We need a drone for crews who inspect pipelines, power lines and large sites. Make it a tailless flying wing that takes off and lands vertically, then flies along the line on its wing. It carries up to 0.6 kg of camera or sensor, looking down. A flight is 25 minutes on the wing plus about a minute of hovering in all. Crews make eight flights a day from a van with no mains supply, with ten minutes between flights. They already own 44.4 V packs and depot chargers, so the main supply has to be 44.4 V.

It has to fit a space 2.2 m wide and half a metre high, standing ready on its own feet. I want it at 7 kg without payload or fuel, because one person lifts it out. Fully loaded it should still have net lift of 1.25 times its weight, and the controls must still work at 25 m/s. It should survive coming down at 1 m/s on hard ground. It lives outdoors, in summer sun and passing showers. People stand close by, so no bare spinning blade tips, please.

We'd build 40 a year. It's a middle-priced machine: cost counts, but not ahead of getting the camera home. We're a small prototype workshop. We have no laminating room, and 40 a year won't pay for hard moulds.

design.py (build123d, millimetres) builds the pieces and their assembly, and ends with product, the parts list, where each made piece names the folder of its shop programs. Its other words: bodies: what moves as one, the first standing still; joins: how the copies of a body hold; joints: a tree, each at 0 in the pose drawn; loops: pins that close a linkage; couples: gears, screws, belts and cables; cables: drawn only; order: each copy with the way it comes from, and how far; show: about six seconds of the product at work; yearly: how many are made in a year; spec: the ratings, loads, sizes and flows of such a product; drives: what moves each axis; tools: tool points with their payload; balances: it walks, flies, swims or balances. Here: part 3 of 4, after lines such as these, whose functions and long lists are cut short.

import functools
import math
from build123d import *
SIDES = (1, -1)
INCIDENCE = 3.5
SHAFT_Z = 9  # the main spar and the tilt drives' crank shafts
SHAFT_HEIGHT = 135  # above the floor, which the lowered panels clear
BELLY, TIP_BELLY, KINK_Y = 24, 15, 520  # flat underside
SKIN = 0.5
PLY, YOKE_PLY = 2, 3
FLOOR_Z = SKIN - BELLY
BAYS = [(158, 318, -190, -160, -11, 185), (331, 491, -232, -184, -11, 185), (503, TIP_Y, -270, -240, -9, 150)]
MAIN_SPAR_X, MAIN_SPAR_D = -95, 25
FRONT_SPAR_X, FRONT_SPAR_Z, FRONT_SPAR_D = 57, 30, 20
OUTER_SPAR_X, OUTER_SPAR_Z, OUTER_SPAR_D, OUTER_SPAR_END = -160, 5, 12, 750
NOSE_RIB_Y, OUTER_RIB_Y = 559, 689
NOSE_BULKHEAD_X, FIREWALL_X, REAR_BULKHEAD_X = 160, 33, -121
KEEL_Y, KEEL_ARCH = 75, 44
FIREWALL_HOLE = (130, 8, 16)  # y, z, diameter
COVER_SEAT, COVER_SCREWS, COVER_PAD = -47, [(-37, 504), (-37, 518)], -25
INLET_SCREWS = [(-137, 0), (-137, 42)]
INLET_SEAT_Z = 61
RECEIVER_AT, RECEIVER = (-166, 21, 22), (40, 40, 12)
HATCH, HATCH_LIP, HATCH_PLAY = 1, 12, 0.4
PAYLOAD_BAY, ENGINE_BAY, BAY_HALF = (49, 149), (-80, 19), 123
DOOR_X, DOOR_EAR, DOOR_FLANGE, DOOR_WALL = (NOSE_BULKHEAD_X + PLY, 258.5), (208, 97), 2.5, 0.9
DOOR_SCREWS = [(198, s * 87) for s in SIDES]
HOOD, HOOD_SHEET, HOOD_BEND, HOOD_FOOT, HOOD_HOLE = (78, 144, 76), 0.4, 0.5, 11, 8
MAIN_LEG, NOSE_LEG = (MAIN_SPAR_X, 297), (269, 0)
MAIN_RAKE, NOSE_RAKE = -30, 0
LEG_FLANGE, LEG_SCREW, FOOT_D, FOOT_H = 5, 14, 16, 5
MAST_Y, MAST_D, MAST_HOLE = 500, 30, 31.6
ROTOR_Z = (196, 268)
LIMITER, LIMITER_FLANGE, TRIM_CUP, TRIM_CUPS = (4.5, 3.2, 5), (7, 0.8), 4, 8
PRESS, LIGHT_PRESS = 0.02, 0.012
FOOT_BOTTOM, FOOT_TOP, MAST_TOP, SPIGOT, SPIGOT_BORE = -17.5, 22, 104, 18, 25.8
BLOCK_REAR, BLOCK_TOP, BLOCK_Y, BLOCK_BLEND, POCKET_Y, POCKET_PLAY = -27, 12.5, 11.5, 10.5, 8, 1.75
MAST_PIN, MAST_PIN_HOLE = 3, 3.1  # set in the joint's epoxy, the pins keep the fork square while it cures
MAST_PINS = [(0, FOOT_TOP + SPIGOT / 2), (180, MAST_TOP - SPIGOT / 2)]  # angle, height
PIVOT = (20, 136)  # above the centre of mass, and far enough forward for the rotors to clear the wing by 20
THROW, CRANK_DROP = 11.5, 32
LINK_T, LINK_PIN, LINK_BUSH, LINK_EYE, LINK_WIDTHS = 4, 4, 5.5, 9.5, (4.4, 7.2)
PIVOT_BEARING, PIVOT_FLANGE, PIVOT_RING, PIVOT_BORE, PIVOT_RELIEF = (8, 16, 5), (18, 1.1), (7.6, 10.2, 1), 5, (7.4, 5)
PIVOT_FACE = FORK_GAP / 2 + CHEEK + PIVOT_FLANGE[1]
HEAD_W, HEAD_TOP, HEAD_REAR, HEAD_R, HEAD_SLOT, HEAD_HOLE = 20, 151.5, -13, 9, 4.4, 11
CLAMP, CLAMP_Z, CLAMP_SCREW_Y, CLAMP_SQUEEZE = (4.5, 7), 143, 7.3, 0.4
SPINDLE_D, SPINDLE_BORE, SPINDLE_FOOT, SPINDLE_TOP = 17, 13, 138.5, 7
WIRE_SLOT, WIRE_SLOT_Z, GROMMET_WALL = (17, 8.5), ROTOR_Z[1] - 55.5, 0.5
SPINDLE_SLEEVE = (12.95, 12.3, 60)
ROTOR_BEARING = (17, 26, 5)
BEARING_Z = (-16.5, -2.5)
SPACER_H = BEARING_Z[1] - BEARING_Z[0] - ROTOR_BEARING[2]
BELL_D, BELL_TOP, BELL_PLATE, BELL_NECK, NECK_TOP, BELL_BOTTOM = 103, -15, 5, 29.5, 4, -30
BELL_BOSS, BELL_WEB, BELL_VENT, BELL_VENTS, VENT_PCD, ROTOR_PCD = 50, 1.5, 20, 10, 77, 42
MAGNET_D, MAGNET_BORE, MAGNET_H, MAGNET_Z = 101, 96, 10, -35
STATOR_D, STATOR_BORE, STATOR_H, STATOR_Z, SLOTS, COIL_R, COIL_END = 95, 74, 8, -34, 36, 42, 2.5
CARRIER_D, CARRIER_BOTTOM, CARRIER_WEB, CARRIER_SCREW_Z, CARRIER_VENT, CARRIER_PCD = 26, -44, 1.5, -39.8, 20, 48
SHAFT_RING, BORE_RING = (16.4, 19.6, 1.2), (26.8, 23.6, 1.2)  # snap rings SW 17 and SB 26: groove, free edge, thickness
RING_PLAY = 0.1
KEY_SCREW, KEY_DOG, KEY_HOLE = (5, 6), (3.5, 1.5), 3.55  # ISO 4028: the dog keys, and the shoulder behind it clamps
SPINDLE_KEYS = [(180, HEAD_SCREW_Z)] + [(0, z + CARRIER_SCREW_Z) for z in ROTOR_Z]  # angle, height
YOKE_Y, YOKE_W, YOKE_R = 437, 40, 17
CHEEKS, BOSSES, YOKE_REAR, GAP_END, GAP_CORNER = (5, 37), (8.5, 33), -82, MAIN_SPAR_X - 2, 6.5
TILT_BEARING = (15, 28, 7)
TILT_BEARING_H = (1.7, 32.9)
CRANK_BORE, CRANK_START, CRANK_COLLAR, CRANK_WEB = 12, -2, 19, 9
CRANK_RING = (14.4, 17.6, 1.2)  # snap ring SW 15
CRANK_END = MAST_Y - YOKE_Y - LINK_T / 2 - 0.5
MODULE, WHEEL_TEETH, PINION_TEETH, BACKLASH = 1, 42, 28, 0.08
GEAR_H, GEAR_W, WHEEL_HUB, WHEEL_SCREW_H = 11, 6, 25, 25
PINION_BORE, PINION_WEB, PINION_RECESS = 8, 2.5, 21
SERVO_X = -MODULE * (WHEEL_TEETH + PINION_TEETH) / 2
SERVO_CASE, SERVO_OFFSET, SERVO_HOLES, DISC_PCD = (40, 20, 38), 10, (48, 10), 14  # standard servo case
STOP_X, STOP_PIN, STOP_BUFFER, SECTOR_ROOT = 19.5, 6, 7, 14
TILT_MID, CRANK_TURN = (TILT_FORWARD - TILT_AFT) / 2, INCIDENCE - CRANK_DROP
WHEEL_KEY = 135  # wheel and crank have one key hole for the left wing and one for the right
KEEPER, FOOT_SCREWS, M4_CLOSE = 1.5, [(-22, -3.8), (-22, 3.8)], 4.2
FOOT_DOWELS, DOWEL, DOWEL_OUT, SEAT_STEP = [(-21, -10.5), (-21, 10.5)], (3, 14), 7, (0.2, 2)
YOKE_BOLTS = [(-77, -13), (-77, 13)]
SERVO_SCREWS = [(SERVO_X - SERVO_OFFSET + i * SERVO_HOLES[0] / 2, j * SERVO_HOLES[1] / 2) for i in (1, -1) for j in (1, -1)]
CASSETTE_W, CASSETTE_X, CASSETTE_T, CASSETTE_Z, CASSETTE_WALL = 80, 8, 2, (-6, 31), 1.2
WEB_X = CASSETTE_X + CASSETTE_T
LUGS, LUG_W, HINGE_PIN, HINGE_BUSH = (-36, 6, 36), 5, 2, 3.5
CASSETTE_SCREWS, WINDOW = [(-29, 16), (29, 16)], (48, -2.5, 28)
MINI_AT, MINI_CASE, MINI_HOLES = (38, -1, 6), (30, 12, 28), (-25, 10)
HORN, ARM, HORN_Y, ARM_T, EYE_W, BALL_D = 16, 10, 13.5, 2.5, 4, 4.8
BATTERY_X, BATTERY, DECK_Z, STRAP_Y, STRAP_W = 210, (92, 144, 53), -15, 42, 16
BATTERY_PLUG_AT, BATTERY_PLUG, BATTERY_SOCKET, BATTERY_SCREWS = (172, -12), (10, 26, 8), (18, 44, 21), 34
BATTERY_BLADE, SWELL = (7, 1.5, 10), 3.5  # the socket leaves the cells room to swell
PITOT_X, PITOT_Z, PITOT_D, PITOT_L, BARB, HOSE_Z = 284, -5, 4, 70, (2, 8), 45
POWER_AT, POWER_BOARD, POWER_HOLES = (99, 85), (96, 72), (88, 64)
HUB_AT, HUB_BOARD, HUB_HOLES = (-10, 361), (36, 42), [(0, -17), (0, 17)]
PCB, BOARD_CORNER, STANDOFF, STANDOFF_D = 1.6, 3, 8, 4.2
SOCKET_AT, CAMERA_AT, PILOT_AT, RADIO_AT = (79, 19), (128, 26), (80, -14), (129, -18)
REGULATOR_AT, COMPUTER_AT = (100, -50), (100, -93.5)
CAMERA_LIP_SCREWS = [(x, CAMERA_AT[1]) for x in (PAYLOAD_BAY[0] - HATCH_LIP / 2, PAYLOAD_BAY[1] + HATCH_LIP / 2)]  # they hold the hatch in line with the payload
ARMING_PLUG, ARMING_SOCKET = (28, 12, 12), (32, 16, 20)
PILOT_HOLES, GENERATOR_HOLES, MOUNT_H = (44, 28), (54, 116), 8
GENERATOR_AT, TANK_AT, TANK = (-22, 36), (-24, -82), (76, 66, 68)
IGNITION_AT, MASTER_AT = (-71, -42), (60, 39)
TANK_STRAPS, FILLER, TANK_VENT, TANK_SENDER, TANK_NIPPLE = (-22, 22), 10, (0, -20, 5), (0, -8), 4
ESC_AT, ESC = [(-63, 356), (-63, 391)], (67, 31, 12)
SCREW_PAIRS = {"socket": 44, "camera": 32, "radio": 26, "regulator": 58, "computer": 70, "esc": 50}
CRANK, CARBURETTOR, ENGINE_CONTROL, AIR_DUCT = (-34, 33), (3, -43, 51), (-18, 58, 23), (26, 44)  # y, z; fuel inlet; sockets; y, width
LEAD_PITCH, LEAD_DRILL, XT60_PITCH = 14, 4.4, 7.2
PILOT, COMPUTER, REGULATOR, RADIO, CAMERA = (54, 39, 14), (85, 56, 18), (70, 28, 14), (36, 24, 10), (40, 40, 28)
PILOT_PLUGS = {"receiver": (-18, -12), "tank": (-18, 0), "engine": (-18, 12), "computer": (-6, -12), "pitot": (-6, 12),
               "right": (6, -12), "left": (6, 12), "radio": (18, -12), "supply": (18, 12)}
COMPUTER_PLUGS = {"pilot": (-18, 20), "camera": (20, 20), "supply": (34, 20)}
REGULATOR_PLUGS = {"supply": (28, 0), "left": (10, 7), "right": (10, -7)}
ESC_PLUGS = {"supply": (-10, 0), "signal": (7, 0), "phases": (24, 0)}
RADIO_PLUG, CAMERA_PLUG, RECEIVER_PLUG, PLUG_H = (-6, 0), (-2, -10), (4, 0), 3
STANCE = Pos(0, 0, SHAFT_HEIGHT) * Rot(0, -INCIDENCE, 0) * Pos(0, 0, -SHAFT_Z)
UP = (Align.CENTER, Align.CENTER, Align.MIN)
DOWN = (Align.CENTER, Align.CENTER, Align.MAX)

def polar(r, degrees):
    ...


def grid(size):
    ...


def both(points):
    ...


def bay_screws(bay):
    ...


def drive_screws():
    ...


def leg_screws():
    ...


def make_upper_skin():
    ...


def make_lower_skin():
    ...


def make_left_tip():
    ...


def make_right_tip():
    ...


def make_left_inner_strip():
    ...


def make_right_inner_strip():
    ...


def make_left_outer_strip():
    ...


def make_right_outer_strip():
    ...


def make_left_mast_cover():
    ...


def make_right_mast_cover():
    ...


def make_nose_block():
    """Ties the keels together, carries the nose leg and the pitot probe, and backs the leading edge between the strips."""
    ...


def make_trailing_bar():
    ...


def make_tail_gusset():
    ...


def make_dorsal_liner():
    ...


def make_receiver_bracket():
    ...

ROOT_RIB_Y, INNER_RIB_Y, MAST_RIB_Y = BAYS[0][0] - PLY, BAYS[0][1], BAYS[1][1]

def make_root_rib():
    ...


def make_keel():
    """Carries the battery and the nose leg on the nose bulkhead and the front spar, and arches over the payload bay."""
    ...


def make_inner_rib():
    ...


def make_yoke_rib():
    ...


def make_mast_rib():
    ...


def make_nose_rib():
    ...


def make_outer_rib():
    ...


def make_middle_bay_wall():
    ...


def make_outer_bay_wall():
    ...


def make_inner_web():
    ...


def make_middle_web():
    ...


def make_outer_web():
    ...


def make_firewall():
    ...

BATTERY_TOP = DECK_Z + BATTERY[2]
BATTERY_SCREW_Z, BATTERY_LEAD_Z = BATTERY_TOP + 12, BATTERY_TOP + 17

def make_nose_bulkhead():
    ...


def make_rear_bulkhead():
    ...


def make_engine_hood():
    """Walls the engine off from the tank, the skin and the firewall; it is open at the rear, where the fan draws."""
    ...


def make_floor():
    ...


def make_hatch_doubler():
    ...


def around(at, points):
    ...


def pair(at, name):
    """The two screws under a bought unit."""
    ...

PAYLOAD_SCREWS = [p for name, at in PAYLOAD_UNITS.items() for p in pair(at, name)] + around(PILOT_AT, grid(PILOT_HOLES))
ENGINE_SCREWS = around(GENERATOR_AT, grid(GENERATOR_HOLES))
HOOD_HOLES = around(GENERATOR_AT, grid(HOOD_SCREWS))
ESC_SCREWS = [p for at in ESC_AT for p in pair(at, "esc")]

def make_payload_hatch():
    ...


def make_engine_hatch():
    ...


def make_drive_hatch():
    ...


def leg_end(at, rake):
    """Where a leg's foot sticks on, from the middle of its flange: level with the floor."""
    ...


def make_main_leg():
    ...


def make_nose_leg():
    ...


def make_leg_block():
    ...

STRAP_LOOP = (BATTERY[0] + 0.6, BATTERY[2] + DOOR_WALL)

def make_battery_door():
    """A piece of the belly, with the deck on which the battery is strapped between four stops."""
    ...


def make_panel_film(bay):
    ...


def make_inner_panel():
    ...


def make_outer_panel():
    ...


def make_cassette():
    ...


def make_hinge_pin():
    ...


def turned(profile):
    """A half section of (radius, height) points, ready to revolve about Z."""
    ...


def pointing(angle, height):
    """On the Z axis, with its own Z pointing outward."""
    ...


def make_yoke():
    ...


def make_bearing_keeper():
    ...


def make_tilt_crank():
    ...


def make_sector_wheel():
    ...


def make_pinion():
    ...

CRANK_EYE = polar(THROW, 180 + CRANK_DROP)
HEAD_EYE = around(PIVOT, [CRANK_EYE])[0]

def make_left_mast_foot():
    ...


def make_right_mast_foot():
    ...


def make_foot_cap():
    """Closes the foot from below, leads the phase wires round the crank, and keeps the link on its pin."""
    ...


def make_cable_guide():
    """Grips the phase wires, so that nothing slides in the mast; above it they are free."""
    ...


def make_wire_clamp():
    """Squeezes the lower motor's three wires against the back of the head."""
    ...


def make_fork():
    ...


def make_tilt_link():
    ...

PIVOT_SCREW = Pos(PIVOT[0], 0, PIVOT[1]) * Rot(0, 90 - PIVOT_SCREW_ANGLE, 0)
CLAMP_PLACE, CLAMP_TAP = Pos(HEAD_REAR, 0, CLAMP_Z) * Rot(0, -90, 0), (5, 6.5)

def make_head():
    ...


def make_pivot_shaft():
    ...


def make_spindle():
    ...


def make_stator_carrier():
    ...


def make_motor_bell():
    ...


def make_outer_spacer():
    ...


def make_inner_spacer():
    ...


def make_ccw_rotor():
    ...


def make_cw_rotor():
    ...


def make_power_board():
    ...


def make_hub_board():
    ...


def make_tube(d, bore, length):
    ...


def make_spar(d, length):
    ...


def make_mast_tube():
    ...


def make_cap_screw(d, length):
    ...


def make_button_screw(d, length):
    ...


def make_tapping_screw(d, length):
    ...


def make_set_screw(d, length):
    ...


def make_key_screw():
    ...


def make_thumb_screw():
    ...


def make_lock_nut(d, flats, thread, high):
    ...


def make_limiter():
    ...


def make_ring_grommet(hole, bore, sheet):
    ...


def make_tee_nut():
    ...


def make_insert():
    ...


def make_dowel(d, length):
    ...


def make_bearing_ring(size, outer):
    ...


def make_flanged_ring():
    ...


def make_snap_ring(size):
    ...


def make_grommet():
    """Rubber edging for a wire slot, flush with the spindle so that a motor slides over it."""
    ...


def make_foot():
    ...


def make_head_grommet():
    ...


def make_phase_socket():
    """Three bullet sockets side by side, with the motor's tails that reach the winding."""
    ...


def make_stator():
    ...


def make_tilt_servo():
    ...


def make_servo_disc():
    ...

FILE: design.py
def make_mini_servo():
    length, width, height = MINI_CASE
    with BuildPart() as part:
        with Locations((sum(MINI_HOLES) / 2, 0, 0)):
            with Locations((0, 0, 8)):
                Box(length, width, height, align=DOWN)
            Box(length + 10, width, 2, align=UP)
        Cylinder(5, 10, align=UP)
        with Locations((0, 0, 4)):
            Cylinder(2.55, 6, align=UP, mode=Mode.SUBTRACT)
        with Locations(*[(x, 0) for x in MINI_HOLES]):
            Cylinder(1.15, 2, align=UP, mode=Mode.SUBTRACT)
    return part.part


def make_servo_arm():
    face = HORN_Y - MINI_AT[1]
    with BuildPart() as part:
        with BuildSketch(Plane.XY.offset(face)):
            Circle(4.5)
            with Locations((0, -ARM / 2)):
                SlotCenterToCenter(ARM, 6, rotation=90)
            with Locations((0, -ARM)):
                Circle(1.05, mode=Mode.SUBTRACT)
        extrude(amount=-ARM_T)
        with Locations((0, 0, 4)):
            Cylinder(2.5, face - 4, align=UP)
    return part.part


ROD_LENGTH = MINI_AT[0]


def arm_angle(panel):
    """The servo's angle that gives a panel's angle."""
    x, z = around((-MINI_AT[0], -MINI_AT[2]), [polar(HORN, 90 - panel)])[0]
    span = math.hypot(x, z)
    return round(math.degrees(math.atan2(x, z) + math.acos((ARM ** 2 + span ** 2 - ROD_LENGTH ** 2) / (2 * ARM * span))))


def make_pushrod():
    with BuildPart() as part:
        with Locations((ROD_LENGTH / 2, 0)):
            Cylinder(1, ROD_LENGTH, rotation=(0, 90, 0))
        with Locations((7, 0), (ROD_LENGTH - 7, 0)):
            Cylinder(1.45, 10, rotation=(0, 90, 0))
        with Locations((0, 0), (ROD_LENGTH, 0)):
            Cylinder(3.5, EYE_W - 1)
            Sphere(BALL_D / 2 + 0.02, mode=Mode.SUBTRACT)
    return part.part


def make_link_ball():
    with BuildPart() as part:
        Sphere(BALL_D / 2)
        Cylinder(BALL_D, EYE_W, mode=Mode.INTERSECT)
        Cylinder(1, EYE_W, mode=Mode.SUBTRACT)
    return part.part


def make_unit(size, holes=(), sockets=(), socket=7):
    """A cased unit with tapped holes underneath and sockets on top."""
    with BuildPart() as part:
        with BuildSketch():
            RectangleRounded(*size[:2], 3)
        extrude(amount=size[2])
        chamfer(part.edges().group_by(Axis.Z)[-1], 1)
        for x, y in sockets:
            with Locations((x, y, size[2])):
                Box(socket, 7, PLUG_H, align=UP)
        for x, y in holes:
            with Locations((x, y)):
                Cylinder(1.5, 7, align=UP, mode=Mode.SUBTRACT)
    return part.part


def holes_of(name):
    return pair((0, 0), name)


def make_speed_controller():
    return make_unit(ESC, holes_of("esc"), ESC_PLUGS.values(), 12)


def make_flight_controller():
    return make_unit(PILOT, grid(PILOT_HOLES), PILOT_PLUGS.values())


def make_computer():
    return make_unit(COMPUTER, holes_of("computer"), COMPUTER_PLUGS.values())


def make_regulator():
    return make_unit(REGULATOR, holes_of("regulator"), REGULATOR_PLUGS.values())


def make_receiver():
    return make_unit(RECEIVER, sockets=[RECEIVER_PLUG])


def make_radio():
    with BuildPart() as part:
        add(make_unit(RADIO, holes_of("radio"), [RADIO_PLUG]))
        Cylinder(4, 14, align=DOWN)
        Cylinder(2.5, 70, align=DOWN)
    return part.part


def make_camera():
    with BuildPart() as part:
        add(make_unit(CAMERA, holes_of("camera"), [CAMERA_PLUG]))
        Cylinder(12, 12, align=DOWN)
        with Locations((0, 0, -12)):
            Cone(10, 8, 1.5, align=UP, mode=Mode.SUBTRACT)
    return part.part


def make_arming_socket():
    with BuildPart() as part:
        add(make_unit((SCREW_PAIRS["socket"] + 8, ARMING_SOCKET[1] + 2, 8), holes_of("socket")))
        Box(*ARMING_SOCKET, align=UP)
        Box(*ARMING_PLUG, align=UP, mode=Mode.SUBTRACT)
    return part.part


def make_arming_plug():
    with BuildPart() as part:
        Box(*ARMING_PLUG, align=UP)
        Box(*ARMING_SOCKET[:2], 14, align=DOWN)
        with Locations((0, 0, -14)):
            Torus(10, 3.2, rotation=(90, 0, 0))
    return part.part


def make_battery():
    with BuildPart() as part:
        Box(*BATTERY, align=UP)
        fillet(part.edges().filter_by(Axis.Y), 3)
        with Locations((BATTERY_PLUG_AT[0] - BATTERY_X, BATTERY_PLUG_AT[1], BATTERY[2])):
            Box(*BATTERY_PLUG, align=UP)
        chamfer(part.edges().group_by(Axis.Z)[-1], 1.5)
        with Locations(*[(BATTERY_PLUG_AT[0] - BATTERY_X, BATTERY_PLUG_AT[1] + s * LEAD_PITCH / 2, BATTERY[2] + BATTERY_PLUG[2]) for s in SIDES]):
            Box(*BATTERY_BLADE, align=UP)
    return part.part


def battery_socket_holes():
    return [(DOOR_X[0] - BATTERY_PLUG_AT[0], s * BATTERY_SCREWS / 2, BATTERY_SCREW_Z - BATTERY_TOP) for s in SIDES]


def make_battery_socket():
    """Takes the battery's plug as the door closes; its contacts float."""
    with BuildPart() as part:
        with Locations((DOOR_X[0] - BATTERY_PLUG_AT[0], 0, SWELL)):
            Box(*BATTERY_SOCKET, align=(Align.MIN, Align.CENTER, Align.MIN))
        Box(BATTERY_PLUG[0] + 0.6, BATTERY_PLUG[1] + 0.6, BATTERY_PLUG[2] + 0.5, align=UP, mode=Mode.SUBTRACT)
        with Locations(*[(0, s * LEAD_PITCH / 2, BATTERY_PLUG[2]) for s in SIDES]):
            Box(BATTERY_BLADE[0] + 2, BATTERY_BLADE[1], BATTERY_BLADE[2] + 1, align=UP, mode=Mode.SUBTRACT)
        with Locations(*battery_socket_holes()):
            Cylinder(1.5, 14, rotation=(0, 90, 0), mode=Mode.SUBTRACT)
    return part.part


def make_strap(length, height):
    with BuildPart() as part:
        with BuildSketch():
            RectangleRounded(length + 2, height + 2, 1.2)
            RectangleRounded(length, height, 0.2, mode=Mode.SUBTRACT)
        extrude(amount=STRAP_W / 2, both=True)
    return part.part


def make_generator_set():
    """Two-stroke engine on one base with its controller. The fan on its flywheel generator draws from the rear,
    and blows through a shroud over cylinder and silencer, and out under the belly."""
    (y, z), (duct_y, duct), (x0, x1) = CRANK, AIR_DUCT, (-GENERATOR_HOLES[0] / 2 - 8, GENERATOR_HOLES[0] / 2 + 8)
    with BuildPart() as part:
        with BuildSketch():
            RectangleRounded(x1 - x0, GENERATOR_HOLES[1] + 16, 8)
        extrude(amount=3)
        with Locations(*grid(GENERATOR_HOLES)):
            Cylinder(5, 7, align=UP)
            Cylinder(1.5, 7, align=UP, mode=Mode.SUBTRACT)
        with Locations((10, y, 0)):
            Box(30, 26, z, align=UP)
        with Locations((0, duct_y - 10, 10)):  # shroud
            Box(60, 64, 46, align=UP)
        with Locations(Pos(x0, y, z) * Rot(0, 90, 0)):
            Cylinder(29, 26, align=UP)
            Cylinder(19, x1 - x0 - 8, align=UP)
            Cylinder(20, 8, align=UP, mode=Mode.SUBTRACT)  # the fan's eye
            Cylinder(6, 8, align=UP)
            with PolarLocations(13, 10):
                Box(15, 1, 8, align=UP)
        with Locations((*CARBURETTOR[:2], CARBURETTOR[2] - 6)):
            Box(20, 18, 17, align=(Align.CENTER, Align.MIN, Align.MIN))
        with Locations((0, ENGINE_CONTROL[1], 3)):
            Box(-2 * ENGINE_CONTROL[0], 15, 32, align=UP)
        with Locations((0, duct_y + 22, 45)):  # spark plug's cap
            Cylinder(6, 28, rotation=(90, 0, 0))
        for wall, mode in ((0, Mode.ADD), (1, Mode.SUBTRACT)):
            with BuildSketch(Plane.XY.offset(12 - 2 * wall)):
                with Locations((0, duct_y)):
                    RectangleRounded(duct - 2 * wall, duct - 2 * wall, 5 - wall)
            extrude(amount=-MOUNT_H - 22, mode=mode)
        with Locations((0, duct_y, 10)):  # exhaust pipe
            Cylinder(5, MOUNT_H + 34, align=DOWN)
            Cylinder(4, MOUNT_H + 34, align=DOWN, mode=Mode.SUBTRACT)
    return part.part


def make_fuel_tank():
    with BuildPart() as part:
        Box(*TANK, align=UP)
        fillet(part.edges(), 6)
        with BuildPart(mode=Mode.SUBTRACT) as room:
            with Locations((0, 0, 1)):
                Box(*(size - 2 for size in TANK), align=UP)
            fillet(room.edges(), 5)
        with Locations((0, 0, 0.5)):
            Cylinder(FILLER / 2, 7, align=DOWN)
        with Locations((*TANK_VENT[:2], TANK[2] - 4)):  # a standpipe leads vapour and overflow out under the belly
            Cylinder(TANK_VENT[2] / 2, TANK[2] + 10, align=DOWN)
            Cylinder(TANK_VENT[2] / 2 - 1, TANK[2] + 10, align=DOWN, mode=Mode.SUBTRACT)
        with Locations((*TANK_SENDER, TANK[2] - 0.5)):
            Cylinder(6, 4.5, align=UP)
        with Locations((GENERATOR_AT[0] + CARBURETTOR[0] - TANK_AT[0], TANK[1] / 2 - 0.5, MOUNT_H + CARBURETTOR[2])):
            Cylinder(3, TANK_NIPPLE + 0.5, rotation=(-90, 0, 0), align=UP)
    return part.part


def make_rubber_mount():
    with BuildPart() as part:
        Cylinder(5, MOUNT_H, align=UP)
        Cylinder(1.5, MOUNT_H + 5, align=UP)
        Cylinder(1.5, MOUNT_H - 2, align=UP, mode=Mode.SUBTRACT)
    return part.part


def make_toggle_switch():
    with BuildPart() as part:
        Box(13, 8, 10, align=UP)
        Box(10, 0.8, 15, align=UP)
        Cylinder(3, 8, align=DOWN)
        Cylinder(1.5, 17.5, align=DOWN)
    return part.part


def make_switch_nut():
    with BuildPart() as part:
        with BuildSketch():
            RegularPolygon(4, 6, major_radius=False)
            Circle(3, mode=Mode.SUBTRACT)
        extrude(amount=1.6)
    return part.part


def make_pitot():
    with BuildPart() as part:
        barb = [(0.6, -BARB[1]), (BARB[0] / 2, -BARB[1]), (BARB[0] / 2 + 0.2, 3 - BARB[1]), (BARB[0] / 2, 3 - BARB[1]), (BARB[0] / 2, 0)]
        revolve(turned([*barb, (PITOT_D / 2, 0), (PITOT_D / 2, PITOT_L - 3), (1, PITOT_L), (0.6, PITOT_L)]), Axis.Z)
    return part.part


# ---------------------------------------------------------------- places
FLIP = Rot(180, 0, 0)


def rib_place(s, y, thickness=PLY):
    return STANCE * Pos(0, y + thickness if s > 0 else -y, 0) * Rot(90, 0, 0)


def web_place(s, x):
    return STANCE * Pos(x if s > 0 else x + PLY, 0, 0) * Plane((0, 0, 0), (0, s, 0), (s, 0, 0)).location


def flat_place(s, z, thickness):
    return STANCE * (Pos(0, 0, z) if s > 0 else Pos(0, 0, z + thickness) * FLIP)


def along_y(x, y, z):
    return STANCE * Pos(x, y, z) * Rot(-90, 0, 0)


def axle(s, height=0.0, x=0.0, y=0.0, turn=0.0):
    """On a tilt drive: z outboard along the crank shaft; turn is about the wing's +Y."""
    return STANCE * Pos(0, s * YOKE_Y, SHAFT_Z) * Rot(-90 * s, 0, 0) * Pos(x, y, height) * Rot(0, 0, s * turn)


def mast(s, z=0.0):
    return Pos(0, s * MAST_Y, SHAFT_HEIGHT + z)


def across(s, point, y=0.0):
    """At a point (x, z) of a mast, with its own z to the right."""
    return mast(s) * Pos(point[0], y, point[1]) * Rot(90, 0, 0)


def hinge(s, bay):
    return STANCE * Pos(bay[3], s * (bay[0] + bay[1]) / 2, bay[4])


def on_hatch(x, y, z=0.0):
    return STANCE * Pos(x, y, FLOOR_Z + z)


def under_hatch(x, y):
    return on_hatch(x, y, -HATCH) * FLIP


PINION_TURN = 180 / PINION_TEETH + TILT_MID * WHEEL_TEETH / PINION_TEETH
STAGES = [(s, z) for s in SIDES for z in ROTOR_Z]
HINGES = [hinge(s, bay) for s in SIDES for bay in BAYS]
HATCH_SCREWS = bay_screws(PAYLOAD_BAY) + bay_screws(ENGINE_BAY) + both(drive_screws())
BOARD_SCREWS = around(POWER_AT, grid(POWER_HOLES)) + both(around(HUB_AT, HUB_HOLES))
BOARD_Z = STANDOFF - HATCH
PIVOT_BEARINGS = [across(s, PIVOT, way * PIVOT_FACE) * Rot(90 - 90 * way, 0, 0) for s in SIDES for way in SIDES]
MINI = Pos(MINI_AT) * Rot(-90, 0, 0)
LINK_PINS = [(0, HORN), (MINI_AT[0], MINI_AT[2] + ARM)]
LEGS = [(NOSE_LEG, NOSE_RAKE), (MAIN_LEG, MAIN_RAKE), ((MAIN_LEG[0], -MAIN_LEG[1]), MAIN_RAKE)]
MAIN_SPAR_HALF, FRONT_SPAR_HALF = NOSE_RIB_Y + PLY + 2, INNER_RIB_Y + PLY + 2

if __name__ == "__main__":
    root_rib, inner_rib, yoke_rib, mast_rib, nose_rib, outer_rib = make_root_rib(), make_inner_rib(), make_yoke_rib(), make_mast_rib(), make_nose_rib(), make_outer_rib()

    middle_wall, outer_wall, keel = make_middle_bay_wall(), make_outer_bay_wall(), make_keel()
    inner_web, middle_web, outer_web = make_inner_web(), make_middle_web(), make_outer_web()
    outer_spar, doubler, drive_hatch = make_spar(OUTER_SPAR_D, OUTER_SPAR_END - MAST_RIB_Y + 2), make_hatch_doubler(), make_drive_hatch()
    main_leg, leg_block, foot = make_main_leg(), make_leg_block(), make_foot()
    inner_panel, outer_panel, cassette, hinge_pin = make_inner_panel(), make_outer_panel(), make_cassette(), make_hinge_pin()
    inner_film, outer_film, hinge_bush = make_panel_film(BAYS[0]), make_panel_film(BAYS[2]), make_tube(HINGE_BUSH, HINGE_PIN + 0.03, LUG_W)
    mini_servo, servo_arm, pushrod, link_ball = make_mini_servo(), make_servo_arm(), make_pushrod(), make_link_ball()
    yoke, keeper, crank, wheel, pinion = make_yoke(), make_bearing_keeper(), make_tilt_crank(), make_sector_wheel(), make_pinion()
    tilt_servo, servo_disc, foot_cap, guide = make_tilt_servo(), make_servo_disc(), make_foot_cap(), make_cable_guide()
    tilt_outer, tilt_inner = make_bearing_ring(TILT_BEARING, True), make_bearing_ring(TILT_BEARING, False)
    pivot_outer, pivot_inner = make_flanged_ring(), make_bearing_ring(PIVOT_BEARING, False)
    rotor_outer, rotor_inner = make_bearing_ring(ROTOR_BEARING, True), make_bearing_ring(ROTOR_BEARING, False)
    crank_ring, pivot_ring, shaft_ring, bore_ring = (make_snap_ring(size) for size in (CRANK_RING, PIVOT_RING, SHAFT_RING, BORE_RING))
    head_pin, crank_pin, mast_pin, foot_dowel = make_dowel(LINK_PIN, HEAD_W), make_dowel(LINK_PIN, 14), make_dowel(MAST_PIN, 8), make_dowel(*DOWEL)
    stop_pin, buffer = make_dowel(STOP_PIN, 20), make_tube(STOP_BUFFER, STOP_PIN, 10)
    link, bush, fork, head, pivot_shaft = make_tilt_link(), make_tube(LINK_BUSH + PRESS, LINK_PIN + 0.03, LINK_T), make_fork(), make_head(), make_pivot_shaft()
    mast_tube, spindle, carrier, bell = make_mast_tube(), make_spindle(), make_stator_carrier(), make_motor_bell()
    outer_spacer, inner_spacer = make_outer_spacer(), make_inner_spacer()
    stator, magnets, ccw_rotor, cw_rotor = make_stator(), make_tube(MAGNET_D, MAGNET_BORE, MAGNET_H), make_ccw_rotor(), make_cw_rotor()
    controller, hub_board, mount = make_speed_controller(), make_hub_board(), make_rubber_mount()
    battery_strap, tank_strap = make_strap(*STRAP_LOOP), make_strap(TANK[1], TANK[2] + HATCH)
    button6, button8, button10 = (make_button_screw(3, length) for length in (6, 8, 10))
    head_grommet, spindle_sleeve, grommet = make_head_grommet(), make_tube(*SPINDLE_SLEEVE), make_grommet()
    cap10, foot_screw, link_screw, lock_nut = make_cap_screw(3, 10), make_cap_screw(4, 40), make_cap_screw(2, 10), make_lock_nut(2, 4, 1.6, 2.2)
    pivot_screw, key_screw, thumb_screw, hood_nut = make_set_screw(4, 5), make_key_screw(), make_thumb_screw(), make_lock_nut(3, 5.5, 2.4, 4)
    wire_clamp, clamp_screw, phase_socket, limiter = make_wire_clamp(), make_cap_screw(2, 8), make_phase_socket(), make_limiter()
    firewall_grommet, toggle_switch, switch_nut = make_ring_grommet(FIREWALL_HOLE[2], FIREWALL_HOLE[2] - 3, PLY), make_toggle_switch(), make_switch_nut()
    servo_screw, liner_screw = make_tapping_screw(2.2, 9.5), make_tapping_screw(2.9, 19)
    tee_nut, insert, standoff = make_tee_nut(), make_insert(), make_tube(STANDOFF_D, 3, STANDOFF)

    assembly = Compound(children=[
        STANCE * make_upper_skin(),  # Upper skin-1
        STANCE * make_lower_skin(),  # Lower skin-1
        STANCE * make_left_tip(),  # Left tip-1
        STANCE * make_right_tip(),  # Right tip-1
        STANCE * make_nose_block(),  # Nose block-1
        STANCE * make_left_inner_strip(),  # Left inner strip-1
        STANCE * make_right_inner_strip(),  # Right inner strip-1
        STANCE * make_left_outer_strip(),  # Left outer strip-1
        STANCE * make_right_outer_strip(),  # Right outer strip-1
        STANCE * make_left_mast_cover(),  # Left mast cover-1
        STANCE * make_right_mast_cover(),  # Right mast cover-1
        *[STANCE * Pos(x, y, COVER_PAD) * FLIP * servo_screw for x, y in both(COVER_SCREWS)],  # Cover screw
        STANCE * make_trailing_bar(),  # Trailing bar-1
        STANCE * make_tail_gusset(),  # Tail gusset-1
        STANCE * make_dorsal_liner(),  # Dorsal liner-1
        *[STANCE * Pos(x, y, INLET_SEAT_Z) * liner_screw for x, y in INLET_SCREWS],  # Liner screw
        STANCE * make_receiver_bracket(),  # Receiver bracket-1
        STANCE * Pos(RECEIVER_AT) * make_receiver(),  # Satellite receiver-1

        along_y(MAIN_SPAR_X, -MAIN_SPAR_HALF, SHAFT_Z) * make_spar(MAIN_SPAR_D, 2 * MAIN_SPAR_HALF),  # Main spar-1
        along_y(FRONT_SPAR_X, -FRONT_SPAR_HALF, FRONT_SPAR_Z) * make_spar(FRONT_SPAR_D, 2 * FRONT_SPAR_HALF),  # Front spar-1
        *[along_y(OUTER_SPAR_X, y, OUTER_SPAR_Z) * outer_spar for y in (MAST_RIB_Y - 2, -OUTER_SPAR_END)],  # Outer spar
        *[rib_place(s, KEEL_Y) * keel for s in SIDES],  # Keel
        *[rib_place(s, ROOT_RIB_Y) * root_rib for s in SIDES],  # Root rib
        *[rib_place(s, INNER_RIB_Y) * inner_rib for s in SIDES],  # Inner rib
        *[rib_place(s, YOKE_Y - YOKE_PLY, YOKE_PLY) * yoke_rib for s in SIDES],  # Yoke rib
        *[rib_place(s, MAST_RIB_Y) * mast_rib for s in SIDES],  # Mast rib
        *[rib_place(s, NOSE_RIB_Y) * nose_rib for s in SIDES],  # Nose rib
        *[rib_place(s, OUTER_RIB_Y) * outer_rib for s in SIDES],  # Outer rib
        *[rib_place(s, BAYS[1][0] - PLY) * middle_wall for s in SIDES],  # Middle bay wall
        *[rib_place(s, BAYS[2][0] - PLY) * outer_wall for s in SIDES],  # Outer bay wall
        *[web_place(s, BAYS[0][3] + WEB_X) * inner_web for s in SIDES],  # Inner web
        *[web_place(s, BAYS[1][3] + WEB_X) * middle_web for s in SIDES],  # Middle web
        *[web_place(s, BAYS[2][3] + WEB_X) * outer_web for s in SIDES],  # Outer web
        web_place(1, FIREWALL_X) * make_firewall(),  # Firewall-1
        web_place(1, REAR_BULKHEAD_X) * make_rear_bulkhead(),  # Rear bulkhead-1
        web_place(1, NOSE_BULKHEAD_X) * make_nose_bulkhead(),  # Nose bulkhead-1
        *[web_place(1, FIREWALL_X) * Pos(s * FIREWALL_HOLE[0], FIREWALL_HOLE[1]) * firewall_grommet for s in SIDES],  # Firewall grommet
        flat_place(1, FLOOR_Z, PLY) * make_floor(),  # Floor-1
        *[flat_place(s, FLOOR_Z, PLY) * doubler for s in SIDES],  # Hatch doubler
        *[on_hatch(x, y, PLY) * tee_nut for x, y in HATCH_SCREWS],  # Tee nut
        *[h * Pos(WEB_X + PLY, y, z) * Rot(0, 90, 0) * tee_nut for h in HINGES for y, z in CASSETTE_SCREWS],  # Tee nut
        *[on_hatch(x, y, PLY) * tee_nut for x, y in DOOR_SCREWS + CAMERA_LIP_SCREWS],  # Tee nut

        STANCE * Pos(*NOSE_LEG, -BELLY) * make_nose_leg(),  # Nose leg-1
        *[STANCE * Pos(*at, -BELLY) * main_leg for at, _ in LEGS[1:]],  # Main leg
        *[on_hatch(*at) * leg_block for at, _ in LEGS[1:]],  # Leg block
        *[STANCE * Pos(*at, -BELLY) * leg_end(at, rake) * foot for at, rake in LEGS],  # Foot
        *[on_hatch(x, y, 4 - SKIN * (k < 2)) * insert for k, (x, y) in enumerate(leg_screws())],  # Insert
        *[STANCE * Pos(x, y, -BELLY - LEG_FLANGE) * FLIP * button10 for x, y in leg_screws()],  # Leg screw

        *[h * inner_panel for h in HINGES[:2] + HINGES[3:5]],  # Inner panel
        *[h * outer_panel for h in HINGES[2::3]],  # Outer panel
        *[h * inner_film for h in HINGES[:2] + HINGES[3:5]],  # Inner panel film
        *[h * outer_film for h in HINGES[2::3]],  # Outer panel film
        *[h * cassette for h in HINGES],  # Cassette
        *[h * Pos(0, y + LUG_W / 2, 0) * Rot(90, 0, 0) * hinge_bush for h in HINGES for y in LUGS],  # Hinge bush
        *[h * Rot(90, 0, 0) * hinge_pin for h in HINGES],  # Hinge pin
        *[h * Pos(CASSETTE_X, y, z) * Rot(0, -90, 0) * button6 for h in HINGES for y, z in CASSETTE_SCREWS],  # Cassette screw
        *[h * MINI * mini_servo for h in HINGES],  # Panel servo
        *[h * MINI * servo_arm for h in HINGES],  # Servo arm
        *[h * MINI * Pos(x, 0, 2) * servo_screw for h in HINGES for x in MINI_HOLES],  # Panel servo screw
        *[h * Pos(0, HORN_Y + EYE_W / 2, HORN) * Rot(-90, 0, 0) * pushrod for h in HINGES],  # Pushrod
        *[h * Pos(x, HORN_Y + EYE_W / 2, z) * Rot(-90, 0, 0) * link_ball for h in HINGES for x, z in LINK_PINS],  # Link ball
        *[h * Pos(x, HORN_Y + EYE_W, z) * Rot(-90, 0, 0) * link_screw for h in HINGES for x, z in LINK_PINS],  # Link screw
        *[h * Pos(x, HORN_Y - ARM_T, z) * Rot(90, 0, 0) * lock_nut for h in HINGES for x, z in LINK_PINS],  # Link nut

        *[axle(s) * yoke for s in SIDES],  # Yoke
        *[axle(s, -YOKE_PLY, x, y) * FLIP * button8 for s in SIDES for x, y in YOKE_BOLTS],  # Yoke screw
        *[axle(s, h) * tilt_outer for s in SIDES for h in TILT_BEARING_H],  # Tilt bearing outer ring
        *[axle(s, h) * tilt_inner for s in SIDES for h in TILT_BEARING_H],  # Tilt bearing inner ring
        *[axle(s, YOKE_W + DOWEL_OUT - DOWEL[1], x, y) * foot_dowel for s in SIDES for x, y in FOOT_DOWELS],  # Foot dowel
        *[axle(s, YOKE_W) * keeper for s in SIDES],  # Bearing keeper
        *[axle(s, turn=CRANK_TURN) * crank for s in SIDES],  # Tilt crank
        *[axle(s, CRANK_END - CRANK_WEB, turn=CRANK_TURN) * Pos(-THROW, 0) * crank_pin for s in SIDES],  # Crank pin
        *[axle(s, TILT_BEARING_H[0] - CRANK_RING[2]) * crank_ring for s in SIDES],  # Crank snap ring
        *[axle(s, turn=-TILT_MID) * wheel for s in SIDES],  # Sector wheel
        *[axle(s, turn=-TILT_MID) * pointing(s * WHEEL_KEY, WHEEL_SCREW_H) * Pos(0, 0, TILT_BEARING[0] / 2 - 0.005) * key_screw for s in SIDES],  # Wheel set screw
        *[axle(s, 0, STOP_X) * stop_pin for s in SIDES],  # Stop pin
        *[axle(s, BOSSES[0] + 1, STOP_X) * buffer for s in SIDES],  # Stop buffer
        *[axle(s, -YOKE_PLY, SERVO_X) * tilt_servo for s in SIDES],  # Tilt servo
        *[axle(s, -YOKE_PLY, SERVO_X, turn=PINION_TURN) * servo_disc for s in SIDES],  # Tilt servo disc
        *[axle(s, -YOKE_PLY - 2.5, x, y) * FLIP * cap10 for s in SIDES for x, y in SERVO_SCREWS],  # Tilt servo screw
        *[axle(s, GEAR_H, SERVO_X, turn=PINION_TURN) * pinion for s in SIDES],  # Pinion
        *[axle(s, GEAR_H + PINION_WEB, SERVO_X, turn=PINION_TURN) * Pos(polar(DISC_PCD / 2, a)) * button6 for s in SIDES for a in range(0, 360, 90)],  # Pinion screw

        mast(1) * make_left_mast_foot(),  # Left mast foot-1
        mast(-1) * make_right_mast_foot(),  # Right mast foot-1
        *[axle(s, MAST_Y - YOKE_Y + BLOCK_Y, x, y) * foot_screw for s in SIDES for x, y in FOOT_SCREWS],  # Foot screw
        *[mast(s) * Rot(0, 0, 90 - 90 * s) * foot_cap for s in SIDES],  # Foot cap
        *[mast(s, FOOT_TOP) * mast_tube for s in SIDES],  # Mast tube
        *[mast(s) * pointing(*pin) * Pos(0, 0, MAST_D / 2) * FLIP * mast_pin for s in SIDES for pin in MAST_PINS],  # Mast pin
        *[mast(s) * fork for s in SIDES],  # Fork
        *[mast(s) * Rot(0, 0, 90 - 90 * s) * guide for s in SIDES],  # Cable guide
        *[across(s, CRANK_EYE, LINK_T / 2) * Rot(0, 0, math.degrees(math.atan2(PIVOT[1], PIVOT[0]))) * link for s in SIDES],  # Tilt link
        *[across(s, eye, LINK_T / 2) * bush for s in SIDES for eye in (CRANK_EYE, HEAD_EYE)],  # Link bush
        *[place * pivot_outer for place in PIVOT_BEARINGS],  # Pivot bearing outer ring
        *[place * pivot_inner for place in PIVOT_BEARINGS],  # Pivot bearing inner ring
        *[across(s, PIVOT) * pivot_shaft for s in SIDES],  # Pivot shaft
        *[across(s, PIVOT, PIVOT_FACE + RING_PLAY + PIVOT_RING[2]) * pivot_ring for s in SIDES],  # Pivot snap ring
        *[mast(s) * PIVOT_SCREW * Pos(0, 0, PIVOT_RELIEF[0] / 2 + 5) * pivot_screw for s in SIDES],  # Pivot set screw
        *[mast(s) * head for s in SIDES],  # Head
        *[across(s, HEAD_EYE, HEAD_W / 2) * head_pin for s in SIDES],  # Head pin
        *[mast(s, SPINDLE_FOOT) * head_grommet for s in SIDES],  # Head grommet
        *[mast(s) * CLAMP_PLACE * wire_clamp for s in SIDES],  # Wire clamp
        *[mast(s) * CLAMP_PLACE * Pos(0, way * CLAMP_SCREW_Y, CLAMP[0]) * clamp_screw for s in SIDES for way in SIDES],  # Clamp screw

        *[mast(s) * spindle for s in SIDES],  # Spindle
        *[mast(s) * pointing(*key) * Pos(0, 0, SPINDLE_D / 2 - 0.005) * key_screw for s in SIDES for key in SPINDLE_KEYS],  # Spindle set screw
        *[mast(s, SPINDLE_FOOT + 2) * spindle_sleeve for s in SIDES],  # Spindle sleeve
        *[mast(s, WIRE_SLOT_Z) * Rot(0, 0, 180) * grommet for s in SIDES],  # Grommet
        *[mast(s, z) * carrier for s, z in STAGES],  # Stator carrier
        *[mast(s, z + STATOR_Z) * stator for s, z in STAGES],  # Motor stator
        *[mast(s, z + STATOR_Z - CARRIER_WEB) * phase_socket for s, z in STAGES],  # Phase socket
        *[mast(s, z + MAGNET_Z) * magnets for s, z in STAGES],  # Motor magnet ring
        *[mast(s, z) * bell for s, z in STAGES],  # Motor bell
        *[mast(s, z + h) * rotor_outer for s, z in STAGES for h in BEARING_Z],  # Motor bearing outer ring
        *[mast(s, z + h) * rotor_inner for s, z in STAGES for h in BEARING_Z],  # Motor bearing inner ring
        *[mast(s, z + BEARING_Z[1] - SPACER_H) * outer_spacer for s, z in STAGES],  # Outer spacer
        *[mast(s, z + BEARING_Z[1] - SPACER_H) * inner_spacer for s, z in STAGES],  # Inner spacer
        *[mast(s, z + BEARING_Z[0] - BORE_RING[2] - RING_PLAY) * bore_ring for s, z in STAGES],  # Bell snap ring
        *[mast(s, z + BEARING_Z[1] + ROTOR_BEARING[2] + RING_PLAY) * shaft_ring for s, z in STAGES],  # Spindle snap ring
        *[mast(s, z) * ccw_rotor for s, z in STAGES[1:3]],  # CCW rotor
        *[mast(s, z) * cw_rotor for s, z in STAGES[::3]],  # CW rotor
        *[mast(s, z + BELL_TOP) * Pos(polar(ROTOR_PCD / 2, a)) * limiter for s, z in STAGES for a in range(0, 360, 90)],  # Rotor sleeve
        *[mast(s, z + BELL_TOP + LIMITER[2] + LIMITER_FLANGE[1]) * Pos(polar(ROTOR_PCD / 2, a)) * cap10 for s, z in STAGES for a in range(0, 360, 90)],  # Rotor screw

        STANCE * make_battery_door(),  # Battery door-1
        *[on_hatch(x, y, -DOOR_FLANGE) * FLIP * thumb_screw for x, y in DOOR_SCREWS],  # Door screw
        STANCE * Pos(*BATTERY_PLUG_AT, BATTERY_TOP) * make_battery_socket(),  # Battery socket-1
        *[STANCE * Pos(NOSE_BULKHEAD_X, BATTERY_PLUG_AT[1] + s * BATTERY_SCREWS / 2, BATTERY_SCREW_Z) * Rot(0, -90, 0) * button8 for s in SIDES],  # Socket screw
        STANCE * Pos(BATTERY_X, 0, DECK_Z) * make_battery(),  # Battery-1
        *[STANCE * Pos(BATTERY_X, s * STRAP_Y, BATTERY_TOP - STRAP_LOOP[1] / 2) * Rot(90, 0, 0) * battery_strap for s in SIDES],  # Battery strap
        STANCE * Pos(PITOT_X, 0, PITOT_Z) * Rot(0, 90, 0) * make_pitot(),  # Pitot probe-1
        flat_place(1, FLOOR_Z - HATCH, HATCH) * make_payload_hatch(),  # Payload hatch-1
        flat_place(1, FLOOR_Z - HATCH, HATCH) * make_engine_hatch(),  # Engine hatch-1
        *[flat_place(s, FLOOR_Z - HATCH, HATCH) * drive_hatch for s in SIDES],  # Drive hatch
        *[under_hatch(x, y) * button6 for x, y in HATCH_SCREWS + CAMERA_LIP_SCREWS],  # Hatch screw with thread lock
        *[under_hatch(x, y) * button6 for x, y in PAYLOAD_SCREWS + ENGINE_SCREWS + both(ESC_SCREWS)],  # Unit screw with thread lock
        *[on_hatch(x, y, -HATCH) * standoff for x, y in BOARD_SCREWS],  # Standoff
        *[on_hatch(x, y, BOARD_Z + PCB) * button6 for x, y in BOARD_SCREWS],  # Board screw
        on_hatch(*POWER_AT, BOARD_Z) * make_power_board(),  # Power board-1
        *[on_hatch(x, y, BOARD_Z) * hub_board for x, y in both([HUB_AT])],  # Hub board
        *[on_hatch(x, y) * controller for x, y in both(ESC_AT)],  # Speed controller
        *[on_hatch(x, y) * mount for x, y in PAYLOAD_SCREWS[-4:] + ENGINE_SCREWS],  # Rubber mount
        on_hatch(*PILOT_AT, MOUNT_H) * make_flight_controller(),  # Flight controller-1
        on_hatch(*COMPUTER_AT) * make_computer(),  # Mission computer-1
        on_hatch(*REGULATOR_AT) * make_regulator(),  # Servo regulator-1
        on_hatch(*RADIO_AT) * make_radio(),  # Radio-1
        on_hatch(*CAMERA_AT) * make_camera(),  # Camera-1
        on_hatch(*SOCKET_AT) * make_arming_socket(),  # Arming socket-1
        on_hatch(*SOCKET_AT) * make_arming_plug(),  # Arming plug-1
        on_hatch(*GENERATOR_AT, MOUNT_H) * make_generator_set(),  # Generator set-1
        on_hatch(*GENERATOR_AT) * make_engine_hood(),  # Engine hood-1
        *[under_hatch(x, y) * button6 for x, y in HOOD_HOLES],  # Hood screw
        *[on_hatch(x, y, HOOD_SHEET) * hood_nut for x, y in HOOD_HOLES],  # Hood nut
        on_hatch(*GENERATOR_AT) * Pos(CARBURETTOR[0], -HOOD[1] / 2, MOUNT_H + CARBURETTOR[2]) * Rot(-90, 0, 0) * make_ring_grommet(HOOD_HOLE, 5, HOOD_SHEET),  # Hood grommet-1
        on_hatch(*TANK_AT) * make_fuel_tank(),  # Fuel tank-1
        *[on_hatch(TANK_AT[0] + x, TANK_AT[1], (TANK[2] - HATCH) / 2) * Plane.YZ.location * tank_strap for x in TANK_STRAPS],  # Tank strap
        on_hatch(*IGNITION_AT) * toggle_switch,  # Ignition switch-1
        on_hatch(*MASTER_AT) * toggle_switch,  # Master switch-1
        *[under_hatch(*at) * switch_nut for at in (IGNITION_AT, MASTER_AT)],  # Switch nut
    ])


# ---------------------------------------------------------------- product
def at(x, y, z):
    """A point of the wing, as the aircraft stands."""
    return list((STANCE * Pos(x, y, z)).position)


def way(x, y, z):
    return list((Rot(0, -INCIDENCE, 0) * Pos(x, y, z)).position)


def copies(name, each, k=0):
    """The k-th set of so many copies."""
    return [f"{name}-{k * each + i + 1}" for i in range(each)]


def put(names, direction=None, travel=None):
    step = {"put": [names] if isinstance(names, str) else names}
    return step | {"from": list(direction), "travel": travel} if direction else step


def group(name, *steps):
    return {"group": name, "steps": list(steps)}


def made(name, material, finish):
    return {name: {"folder": name.lower().replace(" ", "_"), "material": material, "finish": finish}}


def tapped(holes, depth, d=3, start=0):
    return [{"male": False, "d": d, "pitch": 0.5, "from": [x, y, start], "to": [x, y, start + depth]} for x, y in holes]


def unit(name, grams, finish="black plastic", **more):
    return {"bought": name, "grams": grams, "finish": finish, **more}


NAMES = ("left", "right")
BAY_NAMES = [f"{side} {bay}" for side in NAMES for bay in ("inner", "middle", "outer")]
PANELS = ["Inner panel-1", "Inner panel-2", "Outer panel-1", "Inner panel-3", "Inner panel-4", "Outer panel-2"]
ROTOR_NAMES = [f"{side} {level} rotor" for side in NAMES for level in ("lower", "upper")]
ROTORS = ["CW rotor-1", "CCW rotor-1", "CCW rotor-2", "CW rotor-2"]
ABOVE, BELOW, AHEAD, AFT, Z_UP, Z_DOWN = way(0, 0, 1), way(0, 0, -1), way(1, 0, 0), way(-1, 0, 0), [0, 0, 1], [0, 0, -1]
LEFT, RIGHT = [0, 1, 0], [0, -1, 0]
HATCH_NUTS = [copies("Tee nut", 12) + copies("Tee nut", 2, 17)] + [copies("Tee nut", 4, 3 + k) for k in range(2)]
WEB_NUTS, DOOR_NUTS = [copies("Tee nut", 2, 10 + k) for k in range(6)], copies("Tee nut", 2, 16)
STRIPS = [f"{side.title()} {place} strip-1" for side in NAMES for place in ("inner", "outer")]
FILMS = [name.replace("panel", "panel film") for name in PANELS]
WEBS = [f"{name} web-{k + 1}" for k in range(2) for name in ("Inner", "Middle", "Outer")]
WHITE, DARK, ANODISED = "#f0f0ec paint", "#3c3c3f plastic", "#2c2c2e anodised aluminium"
TILT_SERVO = "standard servo 7.4 V 4 N m, steel gears, magnetic encoder, 180 degrees"
PANEL_SERVO = "mini servo 7.4 V 0.9 N m, steel gears, magnetic encoder"
MOTOR = "frameless brushless outrunner motor 9508, 36 slots, 44 V 1700 W, 150 rpm/V, sensorless"
FLANGED = "flanged ball bearing F688-2RS, 8 x 16 x 5"
ARMING = "QS8-S panel socket with arming loop plug, 110 A, 200 A peak, anti-spark"
BALL_LINK = "adjustable M2 pushrod with two ball links"
KEY_SET = unit("dog-point set screw ISO 4028 M5 x 6", 0.6, "blackened steel", material="alloy steel 42CrMo4",
               threads=[{"male": True, "d": KEY_SCREW[0], "pitch": 0.8, "from": [0, 0, 0], "to": [0, 0, KEY_SCREW[1] - KEY_DOG[1]]}])
TOGGLE = unit("miniature toggle switch 30 V 5 A with locking lever", 5, threads=[{"male": True, "d": 6, "pitch": 0.75, "from": [0, 0, 0], "to": [0, 0, -8]}])

pieces = {}
for name in ("Upper skin", "Lower skin"):
    pieces |= made(name, "ASA", WHITE)
for name in ("Left tip", "Right tip", "Dorsal liner", "Inner panel", "Outer panel", "Tail gusset", "CW rotor", "CCW rotor", "Left mast cover", "Right mast cover", "Battery door"):
    pieces |= made(name, "PA12", WHITE)
for name in ("Receiver bracket", "Nose leg", "Main leg", "Leg block", "Cassette", "Foot cap", "Cable guide", "Wire clamp", "Nose block", *(name[:-2] for name in STRIPS)):
    pieces |= made(name, "PA12", DARK)
pieces |= made("Trailing bar", "spruce", WHITE)
for name in ("Root rib", "Inner rib", "Mast rib", "Middle bay wall", "Outer bay wall", "Inner web", "Middle web", "Outer web"):
    pieces |= made(name, "plywood", WHITE)
for name in ("Keel", "Yoke rib", "Nose rib", "Outer rib", "Nose bulkhead", "Firewall", "Rear bulkhead", "Floor", "Hatch doubler"):
    pieces |= made(name, "plywood", "varnished birch")
for name in ("Payload hatch", "Engine hatch", "Drive hatch", "Bearing keeper"):
    pieces |= made(name, "aluminium 5052-H32", ANODISED)
for name in ("Yoke", "Tilt crank", "Sector wheel", "Left mast foot", "Right mast foot", "Fork", "Head", "Spindle", "Stator carrier", "Motor bell", "Outer spacer", "Inner spacer"):
    pieces |= made(name, "aluminium 7075-T6", ANODISED)
pieces |= made("Tilt link", "aluminium 6061-T6", ANODISED)
pieces |= made("Engine hood", "aluminium 5052-H32", "aluminium")
for name, material in (("Hinge pin", "stainless steel 304"), ("Pinion", "stainless steel 303"), ("Pivot shaft", "stainless steel 303")):
    pieces |= made(name, material, "stainless steel")
for name in ("Power board", "Hub board"):
    pieces |= made(name, "FR4", "green")
# Every screw and set screw that goes into a metal thread takes medium thread lock, though only two names say so
pieces |= {name: {"bought": standard} for name, standard in {
    "Liner screw": "TAPPING 2.9x19", "Panel servo screw": "TAPPING 2.2x9.5", "Cover screw": "TAPPING 2.2x9.5", "Hatch screw with thread lock": "ISO7380 M3x6",
    "Unit screw with thread lock": "ISO7380 M3x6", "Board screw": "ISO7380 M3x6", "Leg screw": "ISO7380 M3x10", "Hood screw": "ISO7380 M3x6", "Hood nut": "ISO10511 M3",
    "Cassette screw": "ISO7380 M3x6", "Yoke screw": "ISO7380 M3x8", "Socket screw": "ISO7380 M3x8", "Pinion screw": "ISO7380 M3x6",
    "Foot screw": "ISO4762 M4x40", "Tilt servo screw": "ISO4762 M3x10", "Rotor screw": "ISO4762 M3x10", "Link screw": "ISO4762 M2x10",
    "Link nut": "ISO10511 M2", "Clamp screw": "ISO4762 M2x8", "Pivot set screw": "ISO4026 M4x5",
    "Mast pin": "ISO2338 3x8", "Insert": "INSERT M3x4", "Standoff": "STANDOFF M3x8", "Foot": "FOOT 16x5",
    "Tilt bearing outer ring": "BEARING 6902", "Tilt bearing inner ring": "BEARING 6902",
    "Motor bearing outer ring": "BEARING 6803", "Motor bearing inner ring": "BEARING 6803"}.items()}
pieces |= {
    "Main spar": unit("carbon fibre tube 25 x 23 x 1126", 131, "#1c1c1e plastic", material="carbon fibre"),
    "Front spar": unit("carbon fibre tube 20 x 18 x 644", 60, "#1c1c1e plastic", material="carbon fibre"),
    "Outer spar": unit("carbon fibre tube 12 x 10 x 261", 14, "#1c1c1e plastic", material="carbon fibre"),
    "Mast tube": unit("carbon fibre tube 30 x 28 x 82", 12, "#1c1c1e plastic", material="carbon fibre"),
    "Tee nut": unit("tee nut M3 x 2, stainless", 0.5, "stainless steel", material="stainless steel 304", threads=tapped([(0, 0)], PLY + 0.6, start=0.2 - PLY)),
    "Wheel set screw": KEY_SET,
    "Spindle set screw": KEY_SET,
    "Door screw": unit("knurled thumb screw M3 x 8 with a locking patch, stainless", 3.5, "stainless steel", material="stainless steel 304",
                       threads=[{"male": True, "d": 3, "pitch": 0.5, "from": [0, 0, 0], "to": [0, 0, -8]}]),
    "Rotor sleeve": unit("flanged compression limiter M3, 4.5 x 5, steel", 0.5, "zinc steel", material="steel DC01"),
    "Foot dowel": unit("dowel pin ISO 8734 3 x 14, hardened stainless", 0.8, "stainless steel", material="stainless steel 420"),
    "Stop pin": unit("dowel pin ISO 8734 6 x 20, hardened stainless", 4.4, "stainless steel", material="stainless steel 420"),
    "Head pin": unit("dowel pin 4 h6 x 20, hardened stainless", 2, "stainless steel", material="stainless steel 420"),
    "Crank pin": unit("dowel pin 4 h6 x 14, hardened stainless", 1.4, "stainless steel", material="stainless steel 420"),
    "Pivot bearing outer ring": unit(FLANGED, 3.2, "steel", material="bearing steel 100Cr6"),
    "Pivot bearing inner ring": unit(FLANGED, 1.3, "steel", material="bearing steel 100Cr6"),
    "Link bush": unit("plain bearing bush 4 x 5.5 x 4, bronze with a PTFE lining", 0.3, "bronze", material="phosphor bronze"),
    "Hinge bush": unit("plain bearing bush 2 x 3.5 x 5, sintered bronze", 0.2, "bronze", material="sintered bronze"),
    "Inner panel film": unit("self-adhesive polyester covering film, 100 g/m2", 4.7, WHITE, material="PET"),
    "Outer panel film": unit("self-adhesive polyester covering film, 100 g/m2", 5.6, WHITE, material="PET"),
    "Pivot snap ring": unit("snap ring SW 8 for shafts", 0.2, "blackened steel", material="spring steel", flexible=True),
    "Crank snap ring": unit("snap ring SW 15 for shafts", 0.6, "blackened steel", material="spring steel", flexible=True),
    "Spindle snap ring": unit("snap ring SW 17 for shafts", 0.7, "blackened steel", material="spring steel", flexible=True),
    "Bell snap ring": unit("snap ring SB 26 for bores", 1.3, "blackened steel", material="spring steel", flexible=True),
    "Stop buffer": unit("silicone sleeve 7 x 6 x 10", 0.1, "black rubber", material="silicone"),
    "Head grommet": unit("grommet 11 for three wires of 3.4, silicone", 0.4, "black rubber", material="silicone"),
    "Firewall grommet": unit("grommet 16 x 13 for 2 mm, silicone", 0.5, "black rubber", material="silicone"),
    "Hood grommet": unit("grommet 8 x 5 for thin sheet, silicone", 0.2, "black rubber", material="silicone"),
    "Spindle sleeve": unit("nylon insulating sleeve 13 x 0.3 x 60", 0.9, "white plastic", material="PA6"),
    "Grommet": unit("oval grommet 17 x 8.5, silicone", 0.1, "black rubber", material="silicone"),
    "Pushrod": unit(BALL_LINK, 1.3),
    "Link ball": unit(BALL_LINK, 0.3, "brass"),
    "Panel servo": unit(PANEL_SERVO, 23),
    "Servo arm": unit(PANEL_SERVO, 2, "aluminium"),
    "Tilt servo": unit(TILT_SERVO, 68),

    "Tilt servo disc": unit(TILT_SERVO, 5, "aluminium", threads=tapped([polar(DISC_PCD / 2, a) for a in range(0, 360, 90)], -3.8, start=YOKE_PLY + GEAR_H)),
    "Motor stator": unit(MOTOR, 150, "copper"),
    "Motor magnet ring": unit(MOTOR, 52, "steel"),
    "Phase socket": unit("three-way socket for 3.5 bullet plugs, 60 A", 3, "yellow plastic"),
    "Speed controller": unit("brushless speed controller 12S 60 A, sensorless", 52, "aluminium", threads=tapped(holes_of("esc"), 7)),
    "Flight controller": unit("flight controller 5 V 2.5 W with inertial unit, barometer and airspeed sensor", 38, threads=tapped(grid(PILOT_HOLES), 7)),
    "Mission computer": unit("mission computer 5 V 10 W in a metal case", 75, "aluminium", threads=tapped(holes_of("computer"), 7)),
    "Servo regulator": unit("switching regulator 12S to 7.4 V, two channels of 12 A", 52, "aluminium", threads=tapped(holes_of("regulator"), 7)),
    "Radio": unit("telemetry and command radio 5 V 2 W with whip antenna", 20, threads=tapped(holes_of("radio"), 7)),
    "Camera": unit("inspection camera 5 V 2 W with range finder", 85, threads=tapped(holes_of("camera"), 7)),
    "Satellite receiver": unit("satellite receiver with compass 5 V 0.5 W", 22),
    "Pitot probe": unit("pitot probe 4 x 70 with a barb of 2", 3, "aluminium"),
    "Arming socket": unit(ARMING, 20, "yellow plastic", threads=tapped(holes_of("socket"), 7)),
    "Arming plug": unit(ARMING, 24, "red plastic"),
    "Battery": unit("lithium polymer battery 12S 44.4 V 5 Ah 45C with protection board and thermistor", 1400, "blue plastic"),
    "Battery socket": unit("blind-mate blade socket 60 V 120 A, 200 A peak, anti-spark", 24, threads=[
        {"male": False, "d": 3, "pitch": 0.5, "from": [x, y, z], "to": [x + 7, y, z]} for x, y, z in battery_socket_holes()]),
    "Battery strap": unit("hook-and-loop strap 16 x 380", 5, "black fabric", material="fabric", flexible=True),
    "Tank strap": unit("hook-and-loop strap 16 x 340", 4, "black fabric", material="fabric", flexible=True),
    "Generator set": unit("fan-cooled two-stroke generator set 10 cc, 48 V 900 W, with shroud, starter, controller, ignition and silencer", 850, "aluminium", threads=tapped(grid(GENERATOR_HOLES), 7)),
    "Fuel tank": unit("fuel tank 0.3 l with filler valve, vent pipe and level sender, empty", 42, "white plastic", material="HDPE"),
    "Rubber mount": unit("rubber mount 10 x 8, M3 male and female", 2, "black rubber", threads=tapped([(0, 0)], MOUNT_H - 2) + [
        {"male": True, "d": 3, "pitch": 0.5, "from": [0, 0, MOUNT_H], "to": [0, 0, MOUNT_H + 5]}]),
    "Ignition switch": TOGGLE,
    "Master switch": TOGGLE,
    "Switch nut": unit("panel nut M6 x 0.75", 0.4, "zinc steel", threads=[{"male": False, "d": 6, "pitch": 0.75, "from": [0, 0, 0], "to": [0, 0, 1.6]}]),
}

bodies, joints, loops, couples, drives = {"frame": ["Main spar-1"]}, [], [], [], []
# A fillet of filled epoxy also closes the skins round the masts and along the trailing bar; it is not listed
glued = [("Upper skin-1", name) for name in ("Lower skin-1", "Dorsal liner-1", "Nose bulkhead-1", "Firewall-1", "Rear bulkhead-1", "Tail gusset-1")]
glued += [("Lower skin-1", name) for name in ("Floor-1", "Rear bulkhead-1", "Trailing bar-1")]
glued += [(skin, name) for skin in ("Upper skin-1", "Lower skin-1") for name in ("Nose block-1", *STRIPS, *copies("Keel", 2))]
glued += [(keel, name) for keel in copies("Keel", 2) for name in ("Front spar-1", "Firewall-1", "Nose bulkhead-1", "Floor-1", "Nose block-1")]
glued += [("Tail gusset-1", "Trailing bar-1"), ("Firewall-1", "Floor-1"), ("Nose bulkhead-1", "Floor-1")]
glued += [("Satellite receiver-1", "Receiver bracket-1"), ("Pitot probe-1", "Nose block-1")]
glued += [(f"Foot-{k + 1}", leg) for k, leg in enumerate(("Nose leg-1", "Main leg-1", "Main leg-2"))]
pressed = [("Arming plug-1", "Arming socket-1")] + [(nut, "Floor-1") for nut in HATCH_NUTS[0] + DOOR_NUTS]
pressed += [(name, "Nose block-1") for name in copies("Insert", 2)] + [(name, "Payload hatch-1") for name in copies("Standoff", 4)]
tied = [(strap, "Battery-1") for strap in copies("Battery strap", 2)] + [(strap, "Battery door-1") for strap in copies("Battery strap", 2)]
tied += [(strap, name) for strap in copies("Tank strap", 2) for name in ("Fuel tank-1", "Engine hatch-1")]
